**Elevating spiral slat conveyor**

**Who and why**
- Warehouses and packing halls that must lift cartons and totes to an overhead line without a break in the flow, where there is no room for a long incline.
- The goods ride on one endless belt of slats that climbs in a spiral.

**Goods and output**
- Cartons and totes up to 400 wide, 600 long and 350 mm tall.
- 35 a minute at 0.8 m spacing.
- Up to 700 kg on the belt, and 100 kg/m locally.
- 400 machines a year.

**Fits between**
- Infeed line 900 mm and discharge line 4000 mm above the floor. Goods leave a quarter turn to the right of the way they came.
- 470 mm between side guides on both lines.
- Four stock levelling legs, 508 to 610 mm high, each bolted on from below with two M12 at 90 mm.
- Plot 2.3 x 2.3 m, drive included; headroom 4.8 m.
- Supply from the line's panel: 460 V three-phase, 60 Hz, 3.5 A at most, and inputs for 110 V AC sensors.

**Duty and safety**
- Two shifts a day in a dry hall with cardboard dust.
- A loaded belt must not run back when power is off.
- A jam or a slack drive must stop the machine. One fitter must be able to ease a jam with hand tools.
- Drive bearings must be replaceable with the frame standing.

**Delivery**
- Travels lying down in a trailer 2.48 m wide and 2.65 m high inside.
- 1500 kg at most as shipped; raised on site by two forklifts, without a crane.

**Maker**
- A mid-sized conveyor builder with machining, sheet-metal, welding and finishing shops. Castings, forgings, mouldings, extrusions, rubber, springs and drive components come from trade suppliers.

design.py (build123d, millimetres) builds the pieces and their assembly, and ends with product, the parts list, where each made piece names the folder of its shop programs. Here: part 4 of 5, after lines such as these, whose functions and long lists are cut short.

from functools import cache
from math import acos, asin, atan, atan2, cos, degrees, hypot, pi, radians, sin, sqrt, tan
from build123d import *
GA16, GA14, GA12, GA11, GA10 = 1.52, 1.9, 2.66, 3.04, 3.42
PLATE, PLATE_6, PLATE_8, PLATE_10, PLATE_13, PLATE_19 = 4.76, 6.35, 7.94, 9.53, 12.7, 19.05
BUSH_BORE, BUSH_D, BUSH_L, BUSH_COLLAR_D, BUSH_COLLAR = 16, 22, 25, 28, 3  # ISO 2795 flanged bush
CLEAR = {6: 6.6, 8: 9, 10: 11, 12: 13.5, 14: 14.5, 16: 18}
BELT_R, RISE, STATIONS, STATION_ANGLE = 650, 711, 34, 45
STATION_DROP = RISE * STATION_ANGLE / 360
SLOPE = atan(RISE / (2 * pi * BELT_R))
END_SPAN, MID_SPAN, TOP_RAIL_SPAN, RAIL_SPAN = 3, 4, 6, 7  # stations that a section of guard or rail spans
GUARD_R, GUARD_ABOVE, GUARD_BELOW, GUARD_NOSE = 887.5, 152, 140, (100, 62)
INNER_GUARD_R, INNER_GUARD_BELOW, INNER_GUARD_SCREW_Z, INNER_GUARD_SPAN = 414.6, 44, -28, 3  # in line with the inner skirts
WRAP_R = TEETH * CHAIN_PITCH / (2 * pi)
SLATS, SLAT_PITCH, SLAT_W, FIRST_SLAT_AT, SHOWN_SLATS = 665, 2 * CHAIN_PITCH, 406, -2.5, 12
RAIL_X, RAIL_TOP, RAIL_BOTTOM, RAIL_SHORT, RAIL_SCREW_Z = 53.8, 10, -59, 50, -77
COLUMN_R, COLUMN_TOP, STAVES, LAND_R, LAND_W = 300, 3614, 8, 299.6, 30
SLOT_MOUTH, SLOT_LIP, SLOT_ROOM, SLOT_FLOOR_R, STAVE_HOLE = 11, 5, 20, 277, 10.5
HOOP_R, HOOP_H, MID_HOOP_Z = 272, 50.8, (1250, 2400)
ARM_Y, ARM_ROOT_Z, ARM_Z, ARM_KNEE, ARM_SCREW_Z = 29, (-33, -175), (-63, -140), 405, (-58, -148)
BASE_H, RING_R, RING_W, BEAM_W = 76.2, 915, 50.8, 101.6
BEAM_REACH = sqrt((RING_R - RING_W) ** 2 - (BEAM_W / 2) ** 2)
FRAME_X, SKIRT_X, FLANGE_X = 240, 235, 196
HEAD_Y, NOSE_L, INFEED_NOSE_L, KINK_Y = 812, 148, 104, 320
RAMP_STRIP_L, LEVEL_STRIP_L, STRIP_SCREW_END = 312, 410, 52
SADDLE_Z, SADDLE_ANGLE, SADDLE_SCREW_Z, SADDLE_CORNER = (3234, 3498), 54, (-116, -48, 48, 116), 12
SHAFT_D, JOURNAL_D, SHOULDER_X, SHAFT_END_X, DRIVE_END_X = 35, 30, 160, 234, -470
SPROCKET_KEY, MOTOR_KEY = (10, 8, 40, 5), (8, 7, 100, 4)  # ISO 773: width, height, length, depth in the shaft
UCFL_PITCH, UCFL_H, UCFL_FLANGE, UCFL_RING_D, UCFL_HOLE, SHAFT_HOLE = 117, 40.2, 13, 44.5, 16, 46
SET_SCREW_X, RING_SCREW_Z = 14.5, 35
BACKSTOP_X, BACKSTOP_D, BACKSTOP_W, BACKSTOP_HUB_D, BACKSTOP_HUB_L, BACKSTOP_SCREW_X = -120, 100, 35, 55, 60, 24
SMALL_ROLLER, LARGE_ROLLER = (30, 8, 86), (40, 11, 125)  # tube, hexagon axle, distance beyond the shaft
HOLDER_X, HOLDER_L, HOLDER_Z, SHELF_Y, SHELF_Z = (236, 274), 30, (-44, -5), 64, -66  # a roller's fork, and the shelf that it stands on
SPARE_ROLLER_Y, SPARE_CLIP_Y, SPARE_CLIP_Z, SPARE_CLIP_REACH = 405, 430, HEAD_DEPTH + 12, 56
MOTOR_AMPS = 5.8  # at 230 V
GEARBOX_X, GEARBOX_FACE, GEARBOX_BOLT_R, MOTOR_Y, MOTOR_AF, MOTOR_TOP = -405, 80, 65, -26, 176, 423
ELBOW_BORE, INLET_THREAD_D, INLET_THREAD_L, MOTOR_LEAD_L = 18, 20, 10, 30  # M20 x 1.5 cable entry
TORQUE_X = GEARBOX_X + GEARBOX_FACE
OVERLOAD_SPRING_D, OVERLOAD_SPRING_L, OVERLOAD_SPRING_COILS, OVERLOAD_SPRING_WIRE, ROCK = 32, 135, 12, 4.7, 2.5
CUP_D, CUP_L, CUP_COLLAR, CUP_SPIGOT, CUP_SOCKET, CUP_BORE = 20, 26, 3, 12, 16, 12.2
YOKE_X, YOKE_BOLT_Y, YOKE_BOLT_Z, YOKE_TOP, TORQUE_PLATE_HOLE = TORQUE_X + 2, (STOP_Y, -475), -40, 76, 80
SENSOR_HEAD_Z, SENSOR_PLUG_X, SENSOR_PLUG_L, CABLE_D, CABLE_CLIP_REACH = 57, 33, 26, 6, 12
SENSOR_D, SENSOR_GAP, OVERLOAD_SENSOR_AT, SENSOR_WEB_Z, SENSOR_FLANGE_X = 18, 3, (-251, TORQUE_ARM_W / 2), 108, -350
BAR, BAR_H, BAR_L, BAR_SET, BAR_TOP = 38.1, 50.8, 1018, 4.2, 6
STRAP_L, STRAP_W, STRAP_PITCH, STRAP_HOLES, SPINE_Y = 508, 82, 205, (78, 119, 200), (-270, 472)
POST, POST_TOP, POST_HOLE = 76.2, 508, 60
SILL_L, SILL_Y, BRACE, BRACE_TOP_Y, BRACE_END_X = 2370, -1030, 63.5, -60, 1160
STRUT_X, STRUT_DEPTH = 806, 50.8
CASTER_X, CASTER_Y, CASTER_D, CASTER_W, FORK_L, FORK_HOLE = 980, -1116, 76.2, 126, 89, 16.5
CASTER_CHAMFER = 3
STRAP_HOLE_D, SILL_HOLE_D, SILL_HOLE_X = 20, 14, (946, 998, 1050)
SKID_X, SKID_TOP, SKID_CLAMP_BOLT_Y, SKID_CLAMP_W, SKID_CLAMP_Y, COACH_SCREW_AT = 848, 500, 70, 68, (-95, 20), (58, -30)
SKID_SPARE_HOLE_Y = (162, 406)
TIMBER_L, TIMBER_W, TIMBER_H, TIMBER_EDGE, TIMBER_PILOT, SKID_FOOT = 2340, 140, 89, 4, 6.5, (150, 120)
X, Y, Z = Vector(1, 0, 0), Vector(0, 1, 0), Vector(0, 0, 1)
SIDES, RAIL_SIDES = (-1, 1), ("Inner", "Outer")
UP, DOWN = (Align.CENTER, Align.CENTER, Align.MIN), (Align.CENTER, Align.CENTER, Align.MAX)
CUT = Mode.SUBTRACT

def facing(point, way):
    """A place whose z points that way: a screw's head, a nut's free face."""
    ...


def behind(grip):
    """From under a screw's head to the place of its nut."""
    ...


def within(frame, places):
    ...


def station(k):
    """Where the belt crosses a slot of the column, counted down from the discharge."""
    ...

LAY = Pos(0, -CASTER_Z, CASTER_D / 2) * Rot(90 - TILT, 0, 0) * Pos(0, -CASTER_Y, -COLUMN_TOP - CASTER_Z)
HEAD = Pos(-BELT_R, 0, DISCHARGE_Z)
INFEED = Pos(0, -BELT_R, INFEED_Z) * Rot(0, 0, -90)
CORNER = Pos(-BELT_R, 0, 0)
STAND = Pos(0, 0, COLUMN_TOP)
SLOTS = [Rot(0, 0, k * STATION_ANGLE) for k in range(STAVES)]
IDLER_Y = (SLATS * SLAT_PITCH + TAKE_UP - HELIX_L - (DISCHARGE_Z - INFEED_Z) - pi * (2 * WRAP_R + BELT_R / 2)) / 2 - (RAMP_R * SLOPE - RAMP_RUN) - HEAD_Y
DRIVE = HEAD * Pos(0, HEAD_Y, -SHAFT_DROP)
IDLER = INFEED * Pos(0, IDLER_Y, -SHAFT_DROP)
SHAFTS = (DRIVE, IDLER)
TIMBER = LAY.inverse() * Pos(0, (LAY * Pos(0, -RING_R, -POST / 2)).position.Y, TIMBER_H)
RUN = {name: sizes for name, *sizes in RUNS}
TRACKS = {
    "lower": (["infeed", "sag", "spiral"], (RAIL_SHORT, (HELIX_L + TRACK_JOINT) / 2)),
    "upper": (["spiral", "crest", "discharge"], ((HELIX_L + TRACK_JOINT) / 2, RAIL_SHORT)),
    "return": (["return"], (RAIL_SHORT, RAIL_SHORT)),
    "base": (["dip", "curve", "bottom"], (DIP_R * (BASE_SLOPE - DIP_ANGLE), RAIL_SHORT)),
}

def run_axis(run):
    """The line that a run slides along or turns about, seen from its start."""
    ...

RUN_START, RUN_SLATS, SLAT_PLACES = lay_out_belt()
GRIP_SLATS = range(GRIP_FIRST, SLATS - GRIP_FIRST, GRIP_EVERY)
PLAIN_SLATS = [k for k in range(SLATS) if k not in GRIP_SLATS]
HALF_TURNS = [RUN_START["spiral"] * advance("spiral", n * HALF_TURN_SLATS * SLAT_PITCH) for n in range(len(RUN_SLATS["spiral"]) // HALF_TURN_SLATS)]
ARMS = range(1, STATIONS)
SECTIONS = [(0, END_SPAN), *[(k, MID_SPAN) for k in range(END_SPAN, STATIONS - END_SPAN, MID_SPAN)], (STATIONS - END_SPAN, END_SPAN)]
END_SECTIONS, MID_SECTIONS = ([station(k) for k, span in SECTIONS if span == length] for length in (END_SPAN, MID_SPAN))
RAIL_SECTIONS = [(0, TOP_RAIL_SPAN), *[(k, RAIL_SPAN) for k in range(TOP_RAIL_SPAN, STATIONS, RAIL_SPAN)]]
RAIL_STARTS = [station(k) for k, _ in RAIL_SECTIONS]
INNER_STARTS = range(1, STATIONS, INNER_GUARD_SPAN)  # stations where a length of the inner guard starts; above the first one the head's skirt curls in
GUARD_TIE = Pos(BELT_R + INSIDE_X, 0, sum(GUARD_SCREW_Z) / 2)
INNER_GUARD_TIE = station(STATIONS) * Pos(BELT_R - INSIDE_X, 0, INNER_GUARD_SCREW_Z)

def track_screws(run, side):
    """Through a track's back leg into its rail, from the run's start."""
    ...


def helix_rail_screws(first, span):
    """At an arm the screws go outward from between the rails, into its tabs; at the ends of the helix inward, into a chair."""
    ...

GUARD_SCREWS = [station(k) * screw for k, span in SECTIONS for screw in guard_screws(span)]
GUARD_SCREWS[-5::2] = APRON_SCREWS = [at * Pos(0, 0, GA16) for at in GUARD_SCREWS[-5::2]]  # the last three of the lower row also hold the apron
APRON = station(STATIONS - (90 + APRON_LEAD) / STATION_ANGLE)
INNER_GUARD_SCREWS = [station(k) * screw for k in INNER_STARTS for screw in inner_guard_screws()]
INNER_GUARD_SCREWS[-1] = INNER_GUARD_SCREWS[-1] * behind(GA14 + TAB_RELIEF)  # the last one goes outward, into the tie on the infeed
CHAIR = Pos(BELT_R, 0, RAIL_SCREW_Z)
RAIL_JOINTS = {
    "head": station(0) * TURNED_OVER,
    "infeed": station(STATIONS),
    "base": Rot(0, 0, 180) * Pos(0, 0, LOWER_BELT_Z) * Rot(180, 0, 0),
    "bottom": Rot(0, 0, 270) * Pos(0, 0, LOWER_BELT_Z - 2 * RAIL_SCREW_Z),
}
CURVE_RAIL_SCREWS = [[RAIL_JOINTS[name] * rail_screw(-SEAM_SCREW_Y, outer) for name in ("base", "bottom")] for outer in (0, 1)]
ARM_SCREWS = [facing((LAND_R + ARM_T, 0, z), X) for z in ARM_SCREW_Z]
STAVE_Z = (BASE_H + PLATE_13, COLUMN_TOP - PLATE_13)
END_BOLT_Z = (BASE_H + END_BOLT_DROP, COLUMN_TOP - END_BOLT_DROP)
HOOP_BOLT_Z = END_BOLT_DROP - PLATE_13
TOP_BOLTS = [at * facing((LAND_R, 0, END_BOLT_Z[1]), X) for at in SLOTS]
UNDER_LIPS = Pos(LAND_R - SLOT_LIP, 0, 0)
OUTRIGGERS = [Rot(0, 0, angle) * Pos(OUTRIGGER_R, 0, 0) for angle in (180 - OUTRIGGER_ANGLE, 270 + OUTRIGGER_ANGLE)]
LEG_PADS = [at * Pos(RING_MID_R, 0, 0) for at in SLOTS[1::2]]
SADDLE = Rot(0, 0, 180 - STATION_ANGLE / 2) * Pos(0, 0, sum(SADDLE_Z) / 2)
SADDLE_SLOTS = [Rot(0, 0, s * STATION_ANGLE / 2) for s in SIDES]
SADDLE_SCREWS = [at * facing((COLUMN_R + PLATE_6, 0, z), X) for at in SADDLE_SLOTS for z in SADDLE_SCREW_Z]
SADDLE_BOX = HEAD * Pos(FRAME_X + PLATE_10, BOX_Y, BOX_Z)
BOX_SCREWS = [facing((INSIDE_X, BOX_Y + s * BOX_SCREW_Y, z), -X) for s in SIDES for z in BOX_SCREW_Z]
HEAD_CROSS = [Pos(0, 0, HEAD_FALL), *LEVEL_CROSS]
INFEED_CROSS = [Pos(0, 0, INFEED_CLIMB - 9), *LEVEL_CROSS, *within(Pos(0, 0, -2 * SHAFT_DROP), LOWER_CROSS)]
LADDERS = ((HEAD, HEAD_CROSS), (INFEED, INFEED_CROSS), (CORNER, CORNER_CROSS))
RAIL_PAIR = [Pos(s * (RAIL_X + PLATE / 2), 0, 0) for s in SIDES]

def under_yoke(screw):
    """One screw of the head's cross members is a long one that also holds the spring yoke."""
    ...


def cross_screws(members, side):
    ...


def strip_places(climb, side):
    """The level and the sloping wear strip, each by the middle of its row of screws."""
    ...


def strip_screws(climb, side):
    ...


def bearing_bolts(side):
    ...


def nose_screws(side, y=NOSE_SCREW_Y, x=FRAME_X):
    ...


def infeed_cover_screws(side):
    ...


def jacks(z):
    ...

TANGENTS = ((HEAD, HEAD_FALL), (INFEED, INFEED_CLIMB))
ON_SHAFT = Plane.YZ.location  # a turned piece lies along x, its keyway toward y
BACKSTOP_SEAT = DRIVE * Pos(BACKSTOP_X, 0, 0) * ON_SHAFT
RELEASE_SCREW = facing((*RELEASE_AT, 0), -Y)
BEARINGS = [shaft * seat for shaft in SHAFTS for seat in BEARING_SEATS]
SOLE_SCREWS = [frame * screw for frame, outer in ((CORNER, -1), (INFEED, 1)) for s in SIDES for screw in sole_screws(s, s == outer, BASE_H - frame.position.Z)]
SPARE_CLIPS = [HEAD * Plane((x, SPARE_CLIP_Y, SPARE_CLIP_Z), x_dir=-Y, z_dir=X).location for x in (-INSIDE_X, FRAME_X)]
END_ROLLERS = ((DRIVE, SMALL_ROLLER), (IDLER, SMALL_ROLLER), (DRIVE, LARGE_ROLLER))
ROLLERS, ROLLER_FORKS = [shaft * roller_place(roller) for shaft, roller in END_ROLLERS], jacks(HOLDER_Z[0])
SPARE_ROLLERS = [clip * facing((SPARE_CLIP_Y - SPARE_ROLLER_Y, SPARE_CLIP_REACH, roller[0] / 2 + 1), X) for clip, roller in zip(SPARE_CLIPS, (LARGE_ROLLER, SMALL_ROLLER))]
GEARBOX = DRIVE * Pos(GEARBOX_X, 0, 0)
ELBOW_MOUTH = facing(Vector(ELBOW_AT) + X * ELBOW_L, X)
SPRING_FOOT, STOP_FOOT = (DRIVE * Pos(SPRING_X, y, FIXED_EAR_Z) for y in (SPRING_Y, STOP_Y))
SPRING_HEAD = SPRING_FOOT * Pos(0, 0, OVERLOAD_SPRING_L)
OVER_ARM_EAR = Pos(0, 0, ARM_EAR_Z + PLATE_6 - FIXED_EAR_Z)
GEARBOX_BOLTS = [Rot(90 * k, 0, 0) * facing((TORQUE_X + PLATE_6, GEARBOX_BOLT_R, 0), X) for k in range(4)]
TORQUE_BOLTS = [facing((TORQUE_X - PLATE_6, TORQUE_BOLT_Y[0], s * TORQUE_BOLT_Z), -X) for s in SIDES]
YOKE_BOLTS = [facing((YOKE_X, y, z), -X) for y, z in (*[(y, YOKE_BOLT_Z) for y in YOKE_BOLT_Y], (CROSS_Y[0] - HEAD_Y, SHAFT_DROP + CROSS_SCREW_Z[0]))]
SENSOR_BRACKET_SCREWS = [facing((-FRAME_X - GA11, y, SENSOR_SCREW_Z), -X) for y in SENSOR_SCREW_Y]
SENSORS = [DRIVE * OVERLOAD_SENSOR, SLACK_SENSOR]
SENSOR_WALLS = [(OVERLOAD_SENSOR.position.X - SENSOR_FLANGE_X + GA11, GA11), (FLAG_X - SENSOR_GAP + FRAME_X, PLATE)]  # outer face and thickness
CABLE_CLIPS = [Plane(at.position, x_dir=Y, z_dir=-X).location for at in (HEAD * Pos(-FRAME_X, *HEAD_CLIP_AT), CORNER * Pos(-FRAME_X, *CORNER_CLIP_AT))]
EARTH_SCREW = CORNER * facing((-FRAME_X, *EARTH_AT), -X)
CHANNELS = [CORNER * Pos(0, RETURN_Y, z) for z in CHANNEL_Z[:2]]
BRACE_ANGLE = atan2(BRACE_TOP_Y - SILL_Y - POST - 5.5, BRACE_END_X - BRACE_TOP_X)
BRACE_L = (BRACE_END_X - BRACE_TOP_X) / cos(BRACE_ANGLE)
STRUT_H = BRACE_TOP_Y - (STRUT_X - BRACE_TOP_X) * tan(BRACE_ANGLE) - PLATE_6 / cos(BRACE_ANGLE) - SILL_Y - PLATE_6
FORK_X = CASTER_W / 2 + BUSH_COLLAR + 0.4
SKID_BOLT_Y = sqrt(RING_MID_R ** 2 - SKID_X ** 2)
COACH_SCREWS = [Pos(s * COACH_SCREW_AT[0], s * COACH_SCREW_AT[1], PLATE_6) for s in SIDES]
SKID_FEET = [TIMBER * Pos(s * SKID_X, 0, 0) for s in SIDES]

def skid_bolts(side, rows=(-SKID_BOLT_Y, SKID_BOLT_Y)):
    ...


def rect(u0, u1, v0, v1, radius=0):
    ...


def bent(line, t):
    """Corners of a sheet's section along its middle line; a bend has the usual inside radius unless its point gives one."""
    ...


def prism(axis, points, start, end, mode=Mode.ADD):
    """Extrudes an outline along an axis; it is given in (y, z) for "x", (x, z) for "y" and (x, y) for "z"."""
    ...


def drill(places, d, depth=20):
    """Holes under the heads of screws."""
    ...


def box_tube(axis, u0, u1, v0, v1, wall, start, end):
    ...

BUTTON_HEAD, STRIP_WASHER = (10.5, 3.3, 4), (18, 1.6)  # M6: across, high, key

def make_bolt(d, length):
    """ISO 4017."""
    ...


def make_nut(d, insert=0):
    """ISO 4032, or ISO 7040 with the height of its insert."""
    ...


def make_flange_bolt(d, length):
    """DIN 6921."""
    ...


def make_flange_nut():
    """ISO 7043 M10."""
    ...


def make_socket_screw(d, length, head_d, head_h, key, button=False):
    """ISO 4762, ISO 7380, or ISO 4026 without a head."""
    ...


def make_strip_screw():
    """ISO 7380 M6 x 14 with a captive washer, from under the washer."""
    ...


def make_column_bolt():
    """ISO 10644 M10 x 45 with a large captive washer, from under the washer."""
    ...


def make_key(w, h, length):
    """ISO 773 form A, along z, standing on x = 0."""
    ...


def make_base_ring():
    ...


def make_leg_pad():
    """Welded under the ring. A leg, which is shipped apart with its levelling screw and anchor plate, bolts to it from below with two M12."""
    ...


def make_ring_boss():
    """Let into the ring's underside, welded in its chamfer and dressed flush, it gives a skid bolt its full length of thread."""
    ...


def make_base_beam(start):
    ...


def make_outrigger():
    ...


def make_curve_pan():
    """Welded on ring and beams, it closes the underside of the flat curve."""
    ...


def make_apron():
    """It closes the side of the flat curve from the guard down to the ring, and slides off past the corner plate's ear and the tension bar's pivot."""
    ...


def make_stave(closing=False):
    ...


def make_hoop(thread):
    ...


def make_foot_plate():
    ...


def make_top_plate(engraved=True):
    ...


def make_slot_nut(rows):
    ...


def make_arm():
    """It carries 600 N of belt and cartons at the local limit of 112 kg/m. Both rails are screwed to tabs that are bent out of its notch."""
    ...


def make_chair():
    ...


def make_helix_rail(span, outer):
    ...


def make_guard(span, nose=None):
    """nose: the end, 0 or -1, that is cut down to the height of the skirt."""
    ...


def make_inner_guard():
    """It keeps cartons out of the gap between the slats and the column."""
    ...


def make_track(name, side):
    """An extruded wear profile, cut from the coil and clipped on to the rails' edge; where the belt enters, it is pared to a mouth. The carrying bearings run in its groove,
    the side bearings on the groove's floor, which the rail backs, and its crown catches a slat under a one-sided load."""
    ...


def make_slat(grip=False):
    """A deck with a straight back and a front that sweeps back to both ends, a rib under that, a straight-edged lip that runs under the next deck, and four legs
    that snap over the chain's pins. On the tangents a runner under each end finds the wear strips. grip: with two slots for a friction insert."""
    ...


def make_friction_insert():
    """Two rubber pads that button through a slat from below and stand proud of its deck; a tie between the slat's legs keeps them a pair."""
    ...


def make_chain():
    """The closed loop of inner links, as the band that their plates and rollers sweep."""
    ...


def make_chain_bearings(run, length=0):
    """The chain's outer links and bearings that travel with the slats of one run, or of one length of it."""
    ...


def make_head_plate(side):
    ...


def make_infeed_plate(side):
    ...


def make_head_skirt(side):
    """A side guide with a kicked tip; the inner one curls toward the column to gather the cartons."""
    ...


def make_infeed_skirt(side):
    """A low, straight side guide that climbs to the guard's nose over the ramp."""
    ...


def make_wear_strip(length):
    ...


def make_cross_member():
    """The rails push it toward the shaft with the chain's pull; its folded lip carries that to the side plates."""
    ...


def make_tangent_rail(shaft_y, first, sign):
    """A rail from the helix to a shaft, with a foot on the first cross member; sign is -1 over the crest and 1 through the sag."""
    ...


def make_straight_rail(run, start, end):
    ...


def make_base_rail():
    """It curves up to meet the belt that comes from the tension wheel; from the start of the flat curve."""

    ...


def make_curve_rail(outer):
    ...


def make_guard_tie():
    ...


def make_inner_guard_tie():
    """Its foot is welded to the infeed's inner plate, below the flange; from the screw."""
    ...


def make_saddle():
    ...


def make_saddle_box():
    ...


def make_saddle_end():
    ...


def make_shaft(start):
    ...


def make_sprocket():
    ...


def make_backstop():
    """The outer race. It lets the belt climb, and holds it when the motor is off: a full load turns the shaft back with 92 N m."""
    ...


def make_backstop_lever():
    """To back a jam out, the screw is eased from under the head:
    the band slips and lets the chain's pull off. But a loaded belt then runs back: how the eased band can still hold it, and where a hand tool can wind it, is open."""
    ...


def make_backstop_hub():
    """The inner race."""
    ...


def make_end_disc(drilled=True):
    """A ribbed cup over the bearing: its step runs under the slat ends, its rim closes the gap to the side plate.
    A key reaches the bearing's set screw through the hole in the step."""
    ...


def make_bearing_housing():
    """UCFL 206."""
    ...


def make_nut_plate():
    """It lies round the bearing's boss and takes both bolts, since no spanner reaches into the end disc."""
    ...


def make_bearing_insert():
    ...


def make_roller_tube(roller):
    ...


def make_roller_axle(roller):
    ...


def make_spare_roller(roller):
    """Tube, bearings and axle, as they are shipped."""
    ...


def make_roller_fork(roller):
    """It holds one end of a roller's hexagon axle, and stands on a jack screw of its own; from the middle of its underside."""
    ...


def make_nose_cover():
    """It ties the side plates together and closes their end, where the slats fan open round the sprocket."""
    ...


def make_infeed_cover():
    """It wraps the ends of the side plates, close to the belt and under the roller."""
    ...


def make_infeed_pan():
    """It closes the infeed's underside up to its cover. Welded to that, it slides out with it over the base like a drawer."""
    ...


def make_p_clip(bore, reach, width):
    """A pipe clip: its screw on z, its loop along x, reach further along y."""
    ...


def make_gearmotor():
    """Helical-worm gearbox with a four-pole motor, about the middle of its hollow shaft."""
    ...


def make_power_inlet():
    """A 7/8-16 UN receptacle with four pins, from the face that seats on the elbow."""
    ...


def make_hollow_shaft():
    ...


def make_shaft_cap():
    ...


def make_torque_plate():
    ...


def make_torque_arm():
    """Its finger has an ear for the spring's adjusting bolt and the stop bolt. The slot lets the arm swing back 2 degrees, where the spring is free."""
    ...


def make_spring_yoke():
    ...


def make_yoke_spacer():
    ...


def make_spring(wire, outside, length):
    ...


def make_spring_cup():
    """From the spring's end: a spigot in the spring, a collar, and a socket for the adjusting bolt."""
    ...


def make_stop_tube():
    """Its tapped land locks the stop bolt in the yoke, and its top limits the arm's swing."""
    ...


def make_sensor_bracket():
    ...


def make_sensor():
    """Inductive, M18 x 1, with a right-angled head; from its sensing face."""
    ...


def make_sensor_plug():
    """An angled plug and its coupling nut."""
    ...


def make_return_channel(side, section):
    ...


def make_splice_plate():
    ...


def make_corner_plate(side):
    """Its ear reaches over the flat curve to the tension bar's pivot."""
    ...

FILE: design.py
# ---------------------------------------------------------------- shipping stand and skid

def angle_section(leg, u, v, short_leg=None):
    """A rolled angle with its heel at the origin and its legs toward u and v."""
    other = short_leg or leg
    return [(u * a, v * b) for a, b in ((0, 0), (leg, 0), (leg, PLATE_6), (PLATE_6, PLATE_6), (PLATE_6, other), (0, other))]


def make_stand_cross():
    with BuildPart() as p:
        with BuildSketch():
            with Locations((0, 0), (0, STRAP_PITCH)):
                RectangleRounded(STRAP_L, STRAP_W, 10)
            with Locations((0, sum(SPINE_Y) / 2)):
                RectangleRounded(POST, SPINE_Y[1] - SPINE_Y[0], 10)
        extrude(amount=PLATE_19)
        drill([Pos(s * x, y, PLATE_19) for s in SIDES for x in STRAP_HOLES for y in (0, STRAP_PITCH)], STRAP_HOLE_D)
    return p.part


def make_stand_post():
    foot = SILL_Y + PLATE_6
    with BuildPart() as p:
        box_tube("y", -POST / 2, POST / 2, 0, POST, PLATE, foot, POST_TOP)
        prism("x", rect(foot, SILL_Y + POST, POST - PLATE_6, POST), -POST, POST, CUT)
        drill([Pos(0, k * STRAP_PITCH, POST) for k in (-1, 0, 1, 2)], POST_HOLE)
    return p.part


def make_stand_sill():
    with BuildPart() as p:
        prism("x", angle_section(POST, 1, -1), -SILL_L / 2, SILL_L / 2)
        drill([Pos(s * x, (POST + PLATE_6) / 2, 0) for s in SIDES for x in SILL_HOLE_X], SILL_HOLE_D)
    return p.part


def make_stand_brace():
    with BuildPart() as p:
        prism("x", angle_section(BRACE, -1, -1), -BRACE_L / 2, BRACE_L / 2)
    return p.part


def make_stand_strut(side):
    """An angle with its heel outward, mitred to the underside of the brace."""
    with BuildPart() as p:
        prism("y", angle_section(POST, -side, -1, STRUT_DEPTH), 0, STRUT_H + POST)
        split(bisect_by=Plane((0, STRUT_H, 0), z_dir=(side * sin(BRACE_ANGLE), cos(BRACE_ANGLE), 0)), keep=Keep.BOTTOM)
    return p.part


def make_caster_fork():
    x, top = FORK_X + PLATE_6 / 2, SILL_Y - CASTER_Y
    with BuildPart() as p:
        prism("z", bent([(-x, -POST), (-x, top - PLATE_6 / 2), (x, top - PLATE_6 / 2), (x, -POST)], PLATE_6), -FORK_L / 2, FORK_L / 2)
        prism("x", [(y, s * z, *r) for s in SIDES for y, z, *r in ((top, FORK_L / 2), (top - 20, FORK_L / 2), (-28, 26, 26))[::s]], -CASTER_W, CASTER_W, Mode.INTERSECT)
        drill([facing((CASTER_W, 0, 0), X)], FORK_HOLE, 2 * CASTER_W)
    return p.part


def make_caster_roller():
    with BuildPart() as p:
        Cylinder(CASTER_D / 2, CASTER_W)
        chamfer(p.edges().filter_by(GeomType.CIRCLE), CASTER_CHAMFER)
        Hole(BUSH_D / 2)
        chamfer(p.edges().filter_by(GeomType.CIRCLE).group_by(SortBy.RADIUS)[0], 0.5)
    return p.part


def make_skid_post(side):
    """An angle on the underside of the base, mitred to stand on its foot."""
    here = Pos(side * (SKID_X - POST / 2), 0, 0).inverse()
    with BuildPart() as p:
        prism("y", angle_section(POST, side, -1), CASTER_Y, SKID_TOP)
        split(bisect_by=Plane(here * TIMBER * Pos(0, 0, PLATE_6)), keep=Keep.TOP)
        drill(within(here, skid_bolts(side, (-SKID_BOLT_Y, SKID_CLAMP_BOLT_Y, SKID_BOLT_Y, *SKID_SPARE_HOLE_Y))), CLEAR[12])
    return p.part


def make_skid_foot():
    with BuildPart() as p:
        Box(*SKID_FOOT, PLATE_6, align=UP)
        fillet(p.edges().filter_by(Axis.Z), 5)
        drill(COACH_SCREWS, CLEAR[10])
    return p.part


def make_skid_clamp():
    with BuildPart() as p:
        prism("z", rect(-SKID_CLAMP_W / 2, SKID_CLAMP_W / 2, *SKID_CLAMP_Y, 4), 0, PLATE_13)
        drill([Pos(0, 0, PLATE_13)], 12)
    return p.part


def make_timber():
    with BuildPart() as p:
        Box(TIMBER_L, TIMBER_W, TIMBER_H, align=DOWN)
        fillet(p.edges().filter_by(Axis.X), TIMBER_EDGE)
        drill([TIMBER.inverse() * foot * screw for foot in SKID_FEET for screw in COACH_SCREWS], TIMBER_PILOT, 70)
    return p.part


# ---------------------------------------------------------------- assembly

PLACES = {}


def laid(name, piece, places):
    """The copies of a piece, with the machine lying on its stand."""
    PLACES[name] = list(places)
    return [LAY * place * piece for place in places]


def copies(name, first=1, last=None):
    return [f"{name}-{k}" for k in range(first, (last or len(PLACES[name])) + 1)]


def each(*names):
    return [copy for name in names for copy in copies(name)]


def place_of(copy):
    name, _, number = copy.rpartition("-")
    return PLACES[name][int(number) - 1]


def spot(place, *offset):
    return [round(v, 4) for v in (LAY * place * Pos(*offset)).position]


def way(vector, place=Pos()):
    return [round(v, 7) for v in (LAY * place * Pos(vector)).position - (LAY * place).position]


def put(what, come_from, travel, place=Pos()):
    return {"put": [what] if isinstance(what, str) else what, "from": way(come_from, place), "travel": travel}


def one_by_one(names, come_from, travel, place=Pos()):
    return [put(name, come_from, travel, place) for name in names]


def along_own_axis(names, travel=60, axis=Z):
    """Steps for screws, nuts and the like: one for each way that they point."""
    steps = {}
    for name in names:
        step = put(name, axis, travel, place_of(name))
        steps.setdefault(tuple(round(v, 3) for v in step["from"]), {**step, "put": []})["put"].append(name)
    return list(steps.values())


def group(name, first, *steps):
    return {"group": name, "steps": [{"put": [first] if isinstance(first, str) else first}, *steps]}


def hinge(name, place, axis=X, on="frame", **more):
    return {"name": name, "type": "hinge", "on": on, "moves": name, "at": spot(place), "axis": way(axis, place), **more}


def run_value(run, s):
    """A run's joint value when the belt has gone s further."""
    kind, _, r = RUN[run]
    return round(s if kind == "straight" else degrees(s / abs(r)) * (cos(SLOPE) if kind == "helix" else 1), 5)


def run_joint(run, ahead):
    """Each run is pulled by the one ahead. The belt is endless: after one pitch each slat stands where the next one stood."""
    kind, axis = RUN[run][0], run_axis(run)
    joint = hinge(f"belt {run}", RUN_START[run] * Pos(axis.position), axis.direction, range=[0, run_value(run, SLAT_PITCH)],
                  after={f"belt {ahead}": run_value(ahead, SLAT_PITCH)}, holds_by=[f"Chain bearings {run}-1", "Chain-1"])
    return joint | {"straight": {"type": "slide"}, "helix": {"type": "screw", "pitch": -RISE}}.get(kind, {})


def belt_at(s, slats_gone):
    """All runs, and the drive shaft that pulls them."""
    return {f"belt {run}": run_value(run, s) for run in RUN} | {"drive shaft": round(degrees((s + slats_gone * SLAT_PITCH) / WRAP_R), 2)}


def slat_name(k):
    return f"Grip slat-{GRIP_SLATS.index(k) + 1}" if k in GRIP_SLATS else f"Slat-{PLAIN_SLATS.index(k) + 1}"


def insert_name(k):
    return f"Friction insert-{GRIP_SLATS.index(k) + 1}"


def bearings_of(run):
    return each(*[name for name in PLACES if name.startswith(f"Chain bearings {run}")])


def slats_of(run):
    return [slat_name(k) for k in RUN_SLATS[run]]


def made(names, finish, material="mild steel S235", **more):
    return {name: {"folder": name.lower().replace(" ", "_"), "material": material, "finish": finish, **more} for name in names.split(", ")}


def bought(names, what, finish="zinc steel", **more):
    return {name: {"bought": what, "finish": finish, **more} for name in names.split(", ")}


def thread(d, pitch, place, start, end, male=False):
    return {"male": male, "d": d, "pitch": pitch, "from": list((place * Pos(0, 0, start)).position), "to": list((place * Pos(0, 0, end)).position)}


def flange_bolts(names, d, pitch, length):
    return bought(names, f"hexagon flange bolt DIN 6921 M{d} x {length}", threads=[thread(d, pitch, Pos(), 0, -length, True)])


def joined(kind, firsts, seconds):
    return [[a, b, kind] for a in firsts for b in seconds]


def paired(kind, firsts, seconds):
    return [[a, b, kind] for a, b in zip(firsts, seconds, strict=True)]


def on_shaft(n):
    """What turns with the drive shaft (1) or the idler shaft (2)."""
    return [f"Sprocket{part}-{n}" for part in ("", " key", " set screw")] + [f"{name}-{k}" for name in ("End disc", "Bearing insert", "Bearing set screw") for k in (2 * n - 1, 2 * n)]


def ladder_steps(name, members, rails, joint, up):
    chair = f"Rail chair-{joint}"
    return group(name, members, put(chair, -Y, 60, place_of(chair)), put(rails, up, 150))


def shaft_steps(name, shaft, n, *inboard):
    """The bearings stay free on the shaft until their housings are bolted to the frame."""
    frame, steps = SHAFTS[n - 1], list(inboard)
    for s, k in zip(SIDES, (2 * n - 1, 2 * n)):
        bearing = group(f"bearing {k}", [f"Bearing housing-{k}", f"Bearing insert-{k}"], put(f"Bearing nut plate-{k}", -s * X, 50, frame))
        steps += [put(f"End disc-{k}", s * X, 350, frame), bearing, put(f"@bearing {k}", s * X, 350, frame)]
    return group(name, shaft, put(f"Sprocket key-{n}", Y, 20, frame), put(f"Sprocket-{n}", X, 300, frame), *along_own_axis([f"Sprocket set screw-{n}"]), *steps)


def roller_steps(n):
    """A roller goes on to its shelves with both forks and their jack screws."""
    frame, roller = END_ROLLERS[n][0], [each(f"Small roller{part}", f"Large roller{part}")[n] for part in ("", " axle")]
    (left, right), pair = each("Small roller fork", "Large roller fork")[2 * n:2 * n + 2], (2 * n + 1, 2 * n + 2)
    return [group(f"roller {n + 1}", left, put(roller, X, 40, frame), put(right, X, 40, frame), *along_own_axis(copies("Jack screw", *pair)), put(copies("Upper jack nut", *pair), -Z, 40)),
            {"put": [f"@roller {n + 1}"], "path": [way(Z * 20), way(Y * 150, frame)]}, *along_own_axis(copies("Lower jack nut", *pair), 20)]


def stave_steps(n):
    """A stave, with the nuts in its slot, is laid on the hoops from outside and bolted to all four; the first one takes the three upper hoops.
    A closing stave's screws draw both its laps shut. A nut over a screw is slid aside."""
    at, stave, slid = SLOTS[n], f"{'Closing' if n % 2 else 'Column'} stave-{n // 2 + 1}", 2 * STATION_DROP
    nuts = [nut for nut in each("Arm slot nut", "Saddle slot nut") if (at.inverse() * place_of(nut)).position.X > HOOP_R]
    aside = {nut: way(Z * slid) for nut in nuts for z in MID_HOOP_Z if 0 < place_of(nut).position.Z - z < slid}
    hoops = [] if n else [put(copies("Middle hoop"), -X, 100), put("@column top", -X, 100)]
    screws = [f"Column foot screw-{n + 1}", f"Column bolt-{n + 1}", *copies("Hoop screw", 2 * n + 1, 2 * n + 2)]
    return [group(f"stave {n + 1}", stave, put(nuts, Z, COLUMN_TOP)), put(f"@stave {n + 1}", X, 100, at), *hoops, put(screws, X, 60, at) | ({"aside": aside} if aside else {})]


def apron_screws():
    return copies("Guard screw")[-5::2]


def section_screws(name, sections, n):
    first, span = sections[n]
    return along_own_axis([screw for screw in copies(name, 2 * (first + n) + 1, 2 * (first + n + span + 1)) if screw not in apron_screws()], 30)


def helix_rails(side):
    """From the top of the helix down."""
    return each(f"{side} helix end rail", f"{side} helix rail")


def track_joins(side):
    """Each length of track pinches the rails that it sits on."""
    n, helix, middle = 1 + (side == "Inner"), helix_rails(side), len(RAIL_SECTIONS) // 2
    rails = {"lower": [f"Infeed rail-{3 - n}", *helix[middle:]], "upper": [*helix[:middle + 1], f"Head rail-{n}"],
             "return": [f"Return rail-{n}"], "base": [f"Base rail-{n}", f"{side} curve rail-1", f"Bottom rail-{n}"]}
    return [join for name in TRACKS for join in joined("clamp", [f"{side} {name} track-1"], rails[name])]


def helix_steps(k):
    """One station of the helix, counted from the top: its arm, and the rails and guard that reach up to it."""
    at, steps = station(k), []
    if k in ARMS:
        steps += [{"put": [f"Arm-{k}"], "path": [way(X * 20, at), way(Z * 300)]}, {"put": copies("Arm screw", 2 * k - 1, 2 * k), "path": [way(X * 40, at), way(Z * 300)]}]
    for n in [n for n, (first, _) in enumerate(RAIL_SECTIONS) if first == k]:
        steps += [put([helix_rails(side)[n] for side in RAIL_SIDES], Z, 300), *section_screws("Helix rail screw", RAIL_SECTIONS, n)]
    for n in [n for n, (first, _) in enumerate(SECTIONS) if first == k]:
        steps += [put(each("Top guard", "Guard", "Bottom guard")[n], Z, 300), *section_screws("Guard screw", SECTIONS, n)]
    if k in INNER_STARTS:
        n, count = INNER_STARTS.index(k), INNER_GUARD_SPAN + 1
        steps += [put(f"Inner guard-{n + 1}", Z, 300), *along_own_axis(copies("Inner guard screw", n * count + 1, (n + 1) * count), 30)]
    return steps


def slat_steps(k):
    """A slat is snapped on from above the guard, from close by on the way back, or through the corner's open end and the curve's open side; a grip slat first gets its insert."""
    at, name, steps = SLAT_PLACES[k], slat_name(k), []
    if k in GRIP_SLATS:
        name, steps = f"@slat {k}", [group(f"slat {k}", name, put(insert_name(k), -Z, 50, at))]
    for run, way_out in (("base", way(-Y * BAR_L, at)), ("dip", way(-Y * BAR_L)), ("curve", way((X + Y) * -BELT_R))):
        if k in RUN_SLATS[run]:
            return [*steps, {"put": [name], "path": [way(Z * 50, at), way_out]}]
    return [*steps, put(name, Z, 2 * GUARD_ABOVE if k <= RUN_SLATS["discharge"][-1] else 20, at)]


def sensor_steps(n):
    return [group(f"sensor {n}", f"Sensor-{n}", put(f"Outer sensor nut-{n}", X, 50)), put(f"Inner sensor nut-{n}", -Z, 40), put(f"@sensor {n}", -X, 60)]


def sensor_lead(name, n, length, through):
    """A sensor's cord set: from its plug through a clip, and on to the customer's starter."""
    plug = SENSORS[n - 1] * Pos(SENSOR_PLUG_X, SENSOR_PLUG_L, SENSOR_HEAD_Z)
    loop = CABLE_CLIPS[n - 1] * Pos(0, CABLE_CLIP_REACH, CABLE_D / 2 + 1)
    return {
        "name": name,
        "ends": {"sensor": {"on": f"Sensor-{n}", "drawn": f"Sensor plug-{n}", "by": "M12 4", "at": spot(plug), "out": way(Y, plug)},
                 "starter": {"by": "open", "at": spot(loop, -45, 0, 45), "out": way(X)}},
        "holds": {"clip": {"by": f"Cable clip-{n}", "at": spot(loop), "along": way(-Y)}},
        "runs": [["sensor", length, *[spot(loop, *point) for point in through], "clip", 72, "starter"]],
        "cables": [{"kind": "4x0.34 grey PVC cable", "d": CABLE_D, "from": "sensor", "to": "starter",
                    "cores": [["L", "1", "1", "brown", 0.1], [name.upper(), "4", "4", "black", 0.1]]}],  # IEC 61076-2-101, A-coded; white and blue are spare
    }


def motor_lead():
    """Three phases and earth, from the terminal box through the elbow to the inlet."""
    inlet = GEARBOX * ELBOW_MOUTH * Pos(0, 0, -INLET_THREAD_L)
    cores = [["U", "U", "1", "brown", MOTOR_AMPS], ["V", "V", "2", "black", MOTOR_AMPS], ["W", "W", "3", "grey", MOTOR_AMPS], ["PE", "PE", "4", "green-yellow", 0]]
    return {
        "name": "Motor",
        "ends": {"motor": {"on": "Gearmotor-1", "by": "lead", "at": spot(inlet, 0, 0, -MOTOR_LEAD_L), "out": way(X)},
                 "inlet": {"on": "Power inlet-1", "by": "lead", "at": spot(inlet), "out": way(-X)}},
        "runs": [["motor", MOTOR_LEAD_L, "inlet"]],
        "cables": [{"kind": "4x1.5 grey PVC cable 600 V", "d": 9, "from": "motor", "to": "inlet", "cores": cores}],
    }


if __name__ == "__main__":
    assembly = Compound(children=[
        *laid("Base beam", make_base_beam(-BEAM_REACH), [Pos()]),  # Base beam
        *laid("Base half beam", make_base_beam(BEAM_W / 2), SLOTS[2::4]),  # Base half beam
        *laid("Base ring", make_base_ring(), SLOTS[::4]),  # Base ring
        *laid("Ring boss", make_ring_boss(), [at * behind(PLATE_6) for s in SIDES for at in skid_bolts(s)]),  # Ring boss
        *laid("Leg pad", make_leg_pad(), LEG_PADS),  # Leg pad
        *laid("Curve pan", make_curve_pan(), [Rot(0, 0, 180) * Pos(0, 0, BASE_H)]),  # Curve pan
        *laid("Curve apron", make_apron(), [APRON]),  # Curve apron
        *laid("Outrigger", make_outrigger(), OUTRIGGERS),  # Outrigger
        *laid("Column foot plate", make_foot_plate(), [Pos(0, 0, BASE_H)]),  # Column foot plate
        *laid("End hoop", make_hoop(10), [Pos(0, 0, STAVE_Z[0]), Pos(0, 0, STAVE_Z[1]) * Rot(180, 0, 0)]),  # End hoop
        *laid("Middle hoop", make_hoop(6), [Pos(0, 0, z - HOOP_BOLT_Z) for z in MID_HOOP_Z]),  # Middle hoop
        *laid("Column stave", make_stave(), within(Pos(0, 0, STAVE_Z[0]), SLOTS[::2])),  # Column stave
        *laid("Closing stave", make_stave(True), within(Pos(0, 0, STAVE_Z[0]), SLOTS[1::2])),  # Closing stave
        *laid("Column foot screw", make_socket_screw(10, 20, 16, 10, 8), [at * facing((SLOT_FLOOR_R, 0, END_BOLT_Z[0]), X) for at in SLOTS]),  # Column foot screw
        *laid("Column bolt", make_column_bolt(), TOP_BOLTS),  # Column bolt
        *laid("Hoop screw", make_socket_screw(6, 20, 10, 6, 5), [at * facing((SLOT_FLOOR_R, 0, z), X) for at in SLOTS for z in MID_HOOP_Z]),  # Hoop screw
        *laid("Column top plate", make_top_plate(), [STAND]),  # Column top plate
        *laid("Arm", make_arm(), [station(k) for k in ARMS]),  # Arm
        *laid("Rail chair", make_chair(), [at * CHAIR for at in RAIL_JOINTS.values()]),  # Rail chair
        *laid("Arm slot nut", make_slot_nut(ARM_SCREW_Z), [station(k) * UNDER_LIPS for k in ARMS]),  # Arm slot nut
        *laid("Arm screw", make_flange_bolt(10, 25), [station(k) * screw for k in ARMS for screw in ARM_SCREWS]),  # Arm screw
        *laid("Inner helix end rail", make_helix_rail(TOP_RAIL_SPAN, False), RAIL_STARTS[:1]),  # Inner helix end rail
        *laid("Outer helix end rail", make_helix_rail(TOP_RAIL_SPAN, True), RAIL_STARTS[:1]),  # Outer helix end rail
        *laid("Inner helix rail", make_helix_rail(RAIL_SPAN, False), RAIL_STARTS[1:]),  # Inner helix rail
        *laid("Outer helix rail", make_helix_rail(RAIL_SPAN, True), RAIL_STARTS[1:]),  # Outer helix rail
        *laid("Helix rail screw", make_bolt(8, 12), [screw for section in RAIL_SECTIONS for screw in helix_rail_screws(*section)]),  # Helix rail screw
        *laid("Top guard", make_guard(END_SPAN, 0), END_SECTIONS[:1]),  # Top guard
        *laid("Guard", make_guard(MID_SPAN), MID_SECTIONS),  # Guard
        *laid("Bottom guard", make_guard(END_SPAN, -1), END_SECTIONS[1:]),  # Bottom guard
        *laid("Guard screw", make_bolt(8, 12), GUARD_SCREWS),  # Guard screw
        *laid("Inner guard", make_inner_guard(), [station(k) for k in INNER_STARTS]),  # Inner guard
        *laid("Inner guard screw", make_bolt(8, 12), INNER_GUARD_SCREWS),  # Inner guard screw
        *laid("Inner guard tie", make_inner_guard_tie(), [INNER_GUARD_TIE]),  # Inner guard tie
        *laid("Guard tie", make_guard_tie(), [station(0) * GUARD_TIE * Rot(180, 0, 0), station(STATIONS) * GUARD_TIE]),  # Guard tie
        *laid("Saddle", make_saddle(), [SADDLE]),  # Saddle
        *laid("Saddle box", make_saddle_box(), [SADDLE_BOX]),  # Saddle box
        *laid("Saddle end plate", make_saddle_end(), [SADDLE_BOX]),  # Saddle end plate
        *laid("Saddle slot nut", make_slot_nut(SADDLE_SCREW_Z), [SADDLE * at * UNDER_LIPS for at in SADDLE_SLOTS]),  # Saddle slot nut
        *laid("Saddle screw", make_flange_bolt(10, 25), within(SADDLE, SADDLE_SCREWS)),  # Saddle screw
        *laid("Box screw", make_bolt(10, 16), within(HEAD, BOX_SCREWS)),  # Box screw
        *laid("Head inner plate", make_head_plate(1), [HEAD]),  # Head inner plate
        *laid("Head outer plate", make_head_plate(-1), [HEAD]),  # Head outer plate
        *laid("Infeed inner plate", make_infeed_plate(-1), [INFEED]),  # Infeed inner plate
        *laid("Infeed outer plate", make_infeed_plate(1), [INFEED]),  # Infeed outer plate
        *laid("Corner inner plate", make_corner_plate(1), [CORNER]),  # Corner inner plate
        *laid("Corner outer plate", make_corner_plate(-1), [CORNER]),  # Corner outer plate
        *laid("Sole screw", make_bolt(8, 12), SOLE_SCREWS),  # Sole screw
        *laid("Cross member", make_cross_member(), [frame * at for frame, members in LADDERS for at in members]),  # Cross member
        *laid("Cross screw", make_bolt(8, 12), [at for frame, members in LADDERS[:2] for s in SIDES for at in within(frame, cross_screws(members, s)) if not under_yoke(at)]),  # Cross screw
        *laid("Head rail", make_tangent_rail(HEAD_Y, HEAD_CROSS[0], -1), within(HEAD, RAIL_PAIR)),  # Head rail

        *laid("Infeed rail", make_tangent_rail(IDLER_Y, INFEED_CROSS[0], 1), within(INFEED, RAIL_PAIR)),  # Infeed rail
        *laid("Return rail", make_straight_rail("return", RAIL_SHORT, RAIL_SHORT), within(RUN_START["return"], RAIL_PAIR)),  # Return rail
        *laid("Base rail", make_base_rail(), within(RUN_START["curve"], RAIL_PAIR)),  # Base rail
        *laid("Bottom rail", make_straight_rail("bottom", 0, RAIL_SHORT), within(RUN_START["bottom"], RAIL_PAIR)),  # Bottom rail
        *laid("Inner curve rail", make_curve_rail(False), [Rot(0, 0, 180)]),  # Inner curve rail
        *laid("Outer curve rail", make_curve_rail(True), [Rot(0, 0, 180)]),  # Outer curve rail
        *laid("Curve rail screw", make_bolt(8, 12), sum(CURVE_RAIL_SCREWS, [])),  # Curve rail screw
        *laid("Inner lower track", make_track("lower", 1), [RUN_START["infeed"]]),  # Inner lower track
        *laid("Outer lower track", make_track("lower", -1), [RUN_START["infeed"]]),  # Outer lower track
        *laid("Inner upper track", make_track("upper", 1), [RUN_START["spiral"]]),  # Inner upper track
        *laid("Outer upper track", make_track("upper", -1), [RUN_START["spiral"]]),  # Outer upper track
        *laid("Inner return track", make_track("return", 1), [RUN_START["return"]]),  # Inner return track
        *laid("Outer return track", make_track("return", -1), [RUN_START["return"]]),  # Outer return track
        *laid("Inner base track", make_track("base", 1), [RUN_START["dip"]]),  # Inner base track
        *laid("Outer base track", make_track("base", -1), [RUN_START["dip"]]),  # Outer base track
        *laid("Track screw", make_socket_screw(6, 8, *BUTTON_HEAD, True), [RUN_START[run] * at for run in RUN for s in SIDES for at in track_screws(run, s)]),  # Track screw
        *laid("Chain", make_chain(), [RUN_START["infeed"]]),  # Chain
        *laid("Chain bearings infeed", make_chain_bearings("infeed"), [RUN_START["infeed"]]),  # Chain bearings infeed
        *laid("Chain bearings sag", make_chain_bearings("sag"), [RUN_START["sag"]]),  # Chain bearings sag
        *laid("Chain bearings spiral start", make_chain_bearings("spiral"), [RUN_START["spiral"]]),  # Chain bearings spiral start
        *laid("Chain bearings spiral", make_chain_bearings("spiral", 1), HALF_TURNS),  # Chain bearings spiral
        *laid("Chain bearings spiral end", make_chain_bearings("spiral", -1), [RUN_START["spiral"]]),  # Chain bearings spiral end
        *laid("Chain bearings crest", make_chain_bearings("crest"), [RUN_START["crest"]]),  # Chain bearings crest
        *laid("Chain bearings discharge", make_chain_bearings("discharge"), [RUN_START["discharge"]]),  # Chain bearings discharge
        *laid("Chain bearings head", make_chain_bearings("head"), [RUN_START["head"]]),  # Chain bearings head
        *laid("Chain bearings return", make_chain_bearings("return"), [RUN_START["return"]]),  # Chain bearings return
        *laid("Chain bearings corner", make_chain_bearings("corner"), [RUN_START["corner"]]),  # Chain bearings corner
        *laid("Chain bearings base", make_chain_bearings("base"), [RUN_START["base"]]),  # Chain bearings base
        *laid("Chain bearings dip", make_chain_bearings("dip"), [RUN_START["dip"]]),  # Chain bearings dip
        *laid("Chain bearings curve", make_chain_bearings("curve"), [RUN_START["curve"]]),  # Chain bearings curve
        *laid("Chain bearings bottom", make_chain_bearings("bottom"), [RUN_START["bottom"]]),  # Chain bearings bottom
        *laid("Chain bearings tail", make_chain_bearings("tail"), [RUN_START["tail"]]),  # Chain bearings tail
        *laid("Slat", make_slat(), [SLAT_PLACES[k] for k in PLAIN_SLATS]),  # Slat
        *laid("Grip slat", make_slat(True), [SLAT_PLACES[k] for k in GRIP_SLATS]),  # Grip slat
        *laid("Friction insert", make_friction_insert(), [SLAT_PLACES[k] for k in GRIP_SLATS]),  # Friction insert
        *laid("Head inner skirt", make_head_skirt(1), [HEAD]),  # Head inner skirt
        *laid("Head outer skirt", make_head_skirt(-1), [HEAD]),  # Head outer skirt
        *laid("Infeed inner skirt", make_infeed_skirt(-1), [INFEED]),  # Infeed inner skirt
        *laid("Infeed outer skirt", make_infeed_skirt(1), [INFEED]),  # Infeed outer skirt
        *laid("Level wear strip", make_wear_strip(LEVEL_STRIP_L), [frame * strip_places(climb, s)[0] for frame, climb in TANGENTS for s in SIDES]),  # Level wear strip
        *laid("Ramp wear strip", make_wear_strip(RAMP_STRIP_L), [frame * strip_places(climb, s)[1] for frame, climb in TANGENTS for s in SIDES]),  # Ramp wear strip
        *laid("Strip screw", make_strip_screw(), [frame * at for frame, climb in TANGENTS for s in SIDES for at in strip_screws(climb, s)]),  # Strip screw
        *laid("Drive shaft", make_shaft(DRIVE_END_X), [DRIVE * ON_SHAFT]),  # Drive shaft
        *laid("Idler shaft", make_shaft(-SHAFT_END_X), [IDLER * ON_SHAFT]),  # Idler shaft
        *laid("Sprocket", make_sprocket(), [at * ON_SHAFT for at in SHAFTS]),  # Sprocket
        *laid("Sprocket key", make_key(*SPROCKET_KEY[:3]), [at * ON_SHAFT * Pos(SHAFT_D / 2 - SPROCKET_KEY[3], 0, 0) for at in SHAFTS]),  # Sprocket key
        *laid("Sprocket set screw", make_socket_screw(8, 12, 0, 0, 4), [at * ON_SHAFT * facing((0, SHAFT_D / 2 + 12, SET_SCREW_X), Y) for at in SHAFTS]),  # Sprocket set screw
        *laid("Backstop", make_backstop(), [BACKSTOP_SEAT]),  # Backstop
        *laid("Backstop hub", make_backstop_hub(), [BACKSTOP_SEAT]),  # Backstop hub
        *laid("Backstop lever", make_backstop_lever(), [BACKSTOP_SEAT]),  # Backstop lever
        *laid("Release screw", make_bolt(10, 80), [BACKSTOP_SEAT * RELEASE_SCREW]),  # Release screw
        *laid("Backstop key", make_key(*SPROCKET_KEY[:3]), [BACKSTOP_SEAT * Pos(SHAFT_D / 2 - SPROCKET_KEY[3], 0, 0)]),  # Backstop key
        *laid("Backstop set screw", make_socket_screw(8, 10, 0, 0, 4), [BACKSTOP_SEAT * facing((0, SHAFT_D / 2 + 10, BACKSTOP_SCREW_X), Y)]),  # Backstop set screw
        *laid("End disc", make_end_disc(), [at * Plane((0, 0, 0), x_dir=s * Y, z_dir=s * X).location for at in SHAFTS for s in SIDES]),  # End disc
        *laid("Bearing housing", make_bearing_housing(), BEARINGS),  # Bearing housing
        *laid("Bearing insert", make_bearing_insert(), BEARINGS),  # Bearing insert
        *laid("Bearing set screw", make_socket_screw(6, 8, 0, 0, 3), [at * facing((0, JOURNAL_D / 2 + 8, RING_SCREW_Z), Y) for at in BEARINGS]),  # Bearing set screw
        *laid("Bearing nut plate", make_nut_plate(), [at * Pos(0, 0, UCFL_FLANGE) for at in BEARINGS]),  # Bearing nut plate
        *laid("Bearing bolt", make_bolt(14, 30), [at * bolt for at in SHAFTS for s in SIDES for bolt in bearing_bolts(s)]),  # Bearing bolt
        *laid("Large roller", make_roller_tube(LARGE_ROLLER), ROLLERS[2:]),  # Large roller
        *laid("Large roller axle", make_roller_axle(LARGE_ROLLER), ROLLERS[2:]),  # Large roller axle
        *laid("Small roller", make_roller_tube(SMALL_ROLLER), ROLLERS[:2]),  # Small roller
        *laid("Small roller axle", make_roller_axle(SMALL_ROLLER), ROLLERS[:2]),  # Small roller axle
        *laid("Large spare roller", make_spare_roller(LARGE_ROLLER), SPARE_ROLLERS[:1]),  # Large spare roller
        *laid("Small spare roller", make_spare_roller(SMALL_ROLLER), SPARE_ROLLERS[1:]),  # Small spare roller
        *laid("Small roller fork", make_roller_fork(SMALL_ROLLER), ROLLER_FORKS[:4]),  # Small roller fork
        *laid("Large roller fork", make_roller_fork(LARGE_ROLLER), ROLLER_FORKS[4:]),  # Large roller fork
        *laid("Jack screw", make_bolt(8, 40), jacks(HOLDER_Z[0] + GA10)),  # Jack screw
        *laid("Upper jack nut", make_nut(8), jacks(SHELF_Z)),  # Upper jack nut
        *laid("Lower jack nut", make_nut(8), [at * behind(PLATE) for at in jacks(SHELF_Z)]),  # Lower jack nut
        *laid("Nose cover", make_nose_cover(), [DRIVE]),  # Nose cover
        *laid("Infeed cover", make_infeed_cover(), [IDLER]),  # Infeed cover
        *laid("Infeed pan", make_infeed_pan(), [INFEED]),  # Infeed pan
        *laid("Nose screw", make_bolt(8, 12), [at for s in SIDES for at in within(DRIVE, nose_screws(s)) + within(IDLER, infeed_cover_screws(s))]),  # Nose screw
        *laid("Large roller clip", make_p_clip(LARGE_ROLLER[0], SPARE_CLIP_REACH, 15), SPARE_CLIPS[:1]),  # Large roller clip
        *laid("Small roller clip", make_p_clip(SMALL_ROLLER[0], SPARE_CLIP_REACH, 15), SPARE_CLIPS[1:]),  # Small roller clip
        *laid("Cable clip", make_p_clip(CABLE_D, CABLE_CLIP_REACH, 12), CABLE_CLIPS),  # Cable clip
        *laid("Clip screw", make_socket_screw(6, 8, *BUTTON_HEAD, True), [at * Pos(0, 0, 1) for at in SPARE_CLIPS + CABLE_CLIPS]),  # Clip screw
        *laid("Earth screw", make_flange_bolt(6, 10), [EARTH_SCREW]),  # Earth screw
        *laid("Gearmotor", make_gearmotor(), [GEARBOX]),  # Gearmotor
        *laid("Power inlet", make_power_inlet(), [GEARBOX * ELBOW_MOUTH]),  # Power inlet
        *laid("Hollow shaft", make_hollow_shaft(), [GEARBOX * ON_SHAFT]),  # Hollow shaft
        *laid("Motor key", make_key(*MOTOR_KEY[:3]), [GEARBOX * ON_SHAFT * Pos(JOURNAL_D / 2 - MOTOR_KEY[3], 0, 0)]),  # Motor key
        *laid("Shaft end screw", make_bolt(10, 25), [DRIVE * facing((DRIVE_END_X - 6, 0, 0), -X)]),  # Shaft end screw
        *laid("Shaft cap", make_shaft_cap(), [GEARBOX * facing((-GEARBOX_FACE, 0, 0), -X)]),  # Shaft cap
        *laid("Torque plate", make_torque_plate(), [DRIVE * Pos(TORQUE_X, 0, 0)]),  # Torque plate
        *laid("Gearbox bolt", make_bolt(12, 25), within(DRIVE, GEARBOX_BOLTS)),  # Gearbox bolt
        *laid("Torque arm", make_torque_arm(), [DRIVE * Pos(TORQUE_X, 0, 0)]),  # Torque arm
        *laid("Torque bolt", make_flange_bolt(10, 30), within(DRIVE, TORQUE_BOLTS)),  # Torque bolt
        *laid("Torque nut", make_nut(10, 3), [DRIVE * at * behind(2 * PLATE_6) for at in TORQUE_BOLTS]),  # Torque nut
        *laid("Spring yoke", make_spring_yoke(), [DRIVE * Pos(YOKE_X, 0, 0)]),  # Spring yoke
        *laid("Yoke spacer", make_yoke_spacer(), [DRIVE * at * behind(PLATE) for at in YOKE_BOLTS]),  # Yoke spacer
        *laid("Yoke bolt", make_bolt(8, 100), within(DRIVE, YOKE_BOLTS)),  # Yoke bolt
        *laid("Overload spring", make_spring(OVERLOAD_SPRING_WIRE, OVERLOAD_SPRING_D, OVERLOAD_SPRING_L), [SPRING_FOOT]),  # Overload spring
        *laid("Spring pilot bolt", make_bolt(12, 25), [SPRING_FOOT * behind(PLATE)]),  # Spring pilot bolt
        *laid("Spring pilot nut", make_nut(12), [SPRING_FOOT]),  # Spring pilot nut
        *laid("Spring cup", make_spring_cup(), [SPRING_HEAD]),  # Spring cup
        *laid("Adjusting bolt", make_bolt(12, 80), [SPRING_HEAD * Pos(0, 0, CUP_L - CUP_SOCKET + 80)]),  # Adjusting bolt
        *laid("Adjusting nut", make_nut(12), [SPRING_FOOT * OVER_ARM_EAR]),  # Adjusting nut
        *laid("Stop bolt", make_bolt(10, 200), [STOP_FOOT * behind(PLATE)]),  # Stop bolt
        *laid("Stop tube", make_stop_tube(), [STOP_FOOT]),  # Stop tube
        *laid("Stop nut", make_flange_nut(), [STOP_FOOT * OVER_ARM_EAR]),  # Stop nut
        *laid("Sensor bracket", make_sensor_bracket(), [DRIVE]),  # Sensor bracket
        *laid("Sensor bracket screw", make_bolt(8, 12), within(DRIVE, SENSOR_BRACKET_SCREWS)),  # Sensor bracket screw
        *laid("Sensor", make_sensor(), SENSORS),  # Sensor
        *laid("Outer sensor nut", make_nut(SENSOR_D), [at * Pos(0, 0, z) for at, (z, _) in zip(SENSORS, SENSOR_WALLS)]),  # Outer sensor nut
        *laid("Inner sensor nut", make_nut(SENSOR_D), [at * Pos(0, 0, z) * behind(t) for at, (z, t) in zip(SENSORS, SENSOR_WALLS)]),  # Inner sensor nut
        *laid("Sensor plug", make_sensor_plug(), SENSORS),  # Sensor plug
        *laid("Lower inner channel", make_return_channel(1, 0), CHANNELS[:1]),  # Lower inner channel
        *laid("Upper inner channel", make_return_channel(1, 1), CHANNELS[1:]),  # Upper inner channel
        *laid("Lower outer channel", make_return_channel(-1, 0), CHANNELS[:1]),  # Lower outer channel
        *laid("Upper outer channel", make_return_channel(-1, 1), CHANNELS[1:]),  # Upper outer channel
        *laid("Splice plate", make_splice_plate(), [CHANNELS[1] * Pos(s * (FRAME_X - PLATE_8 / 2), 0, 0) for s in SIDES]),  # Splice plate
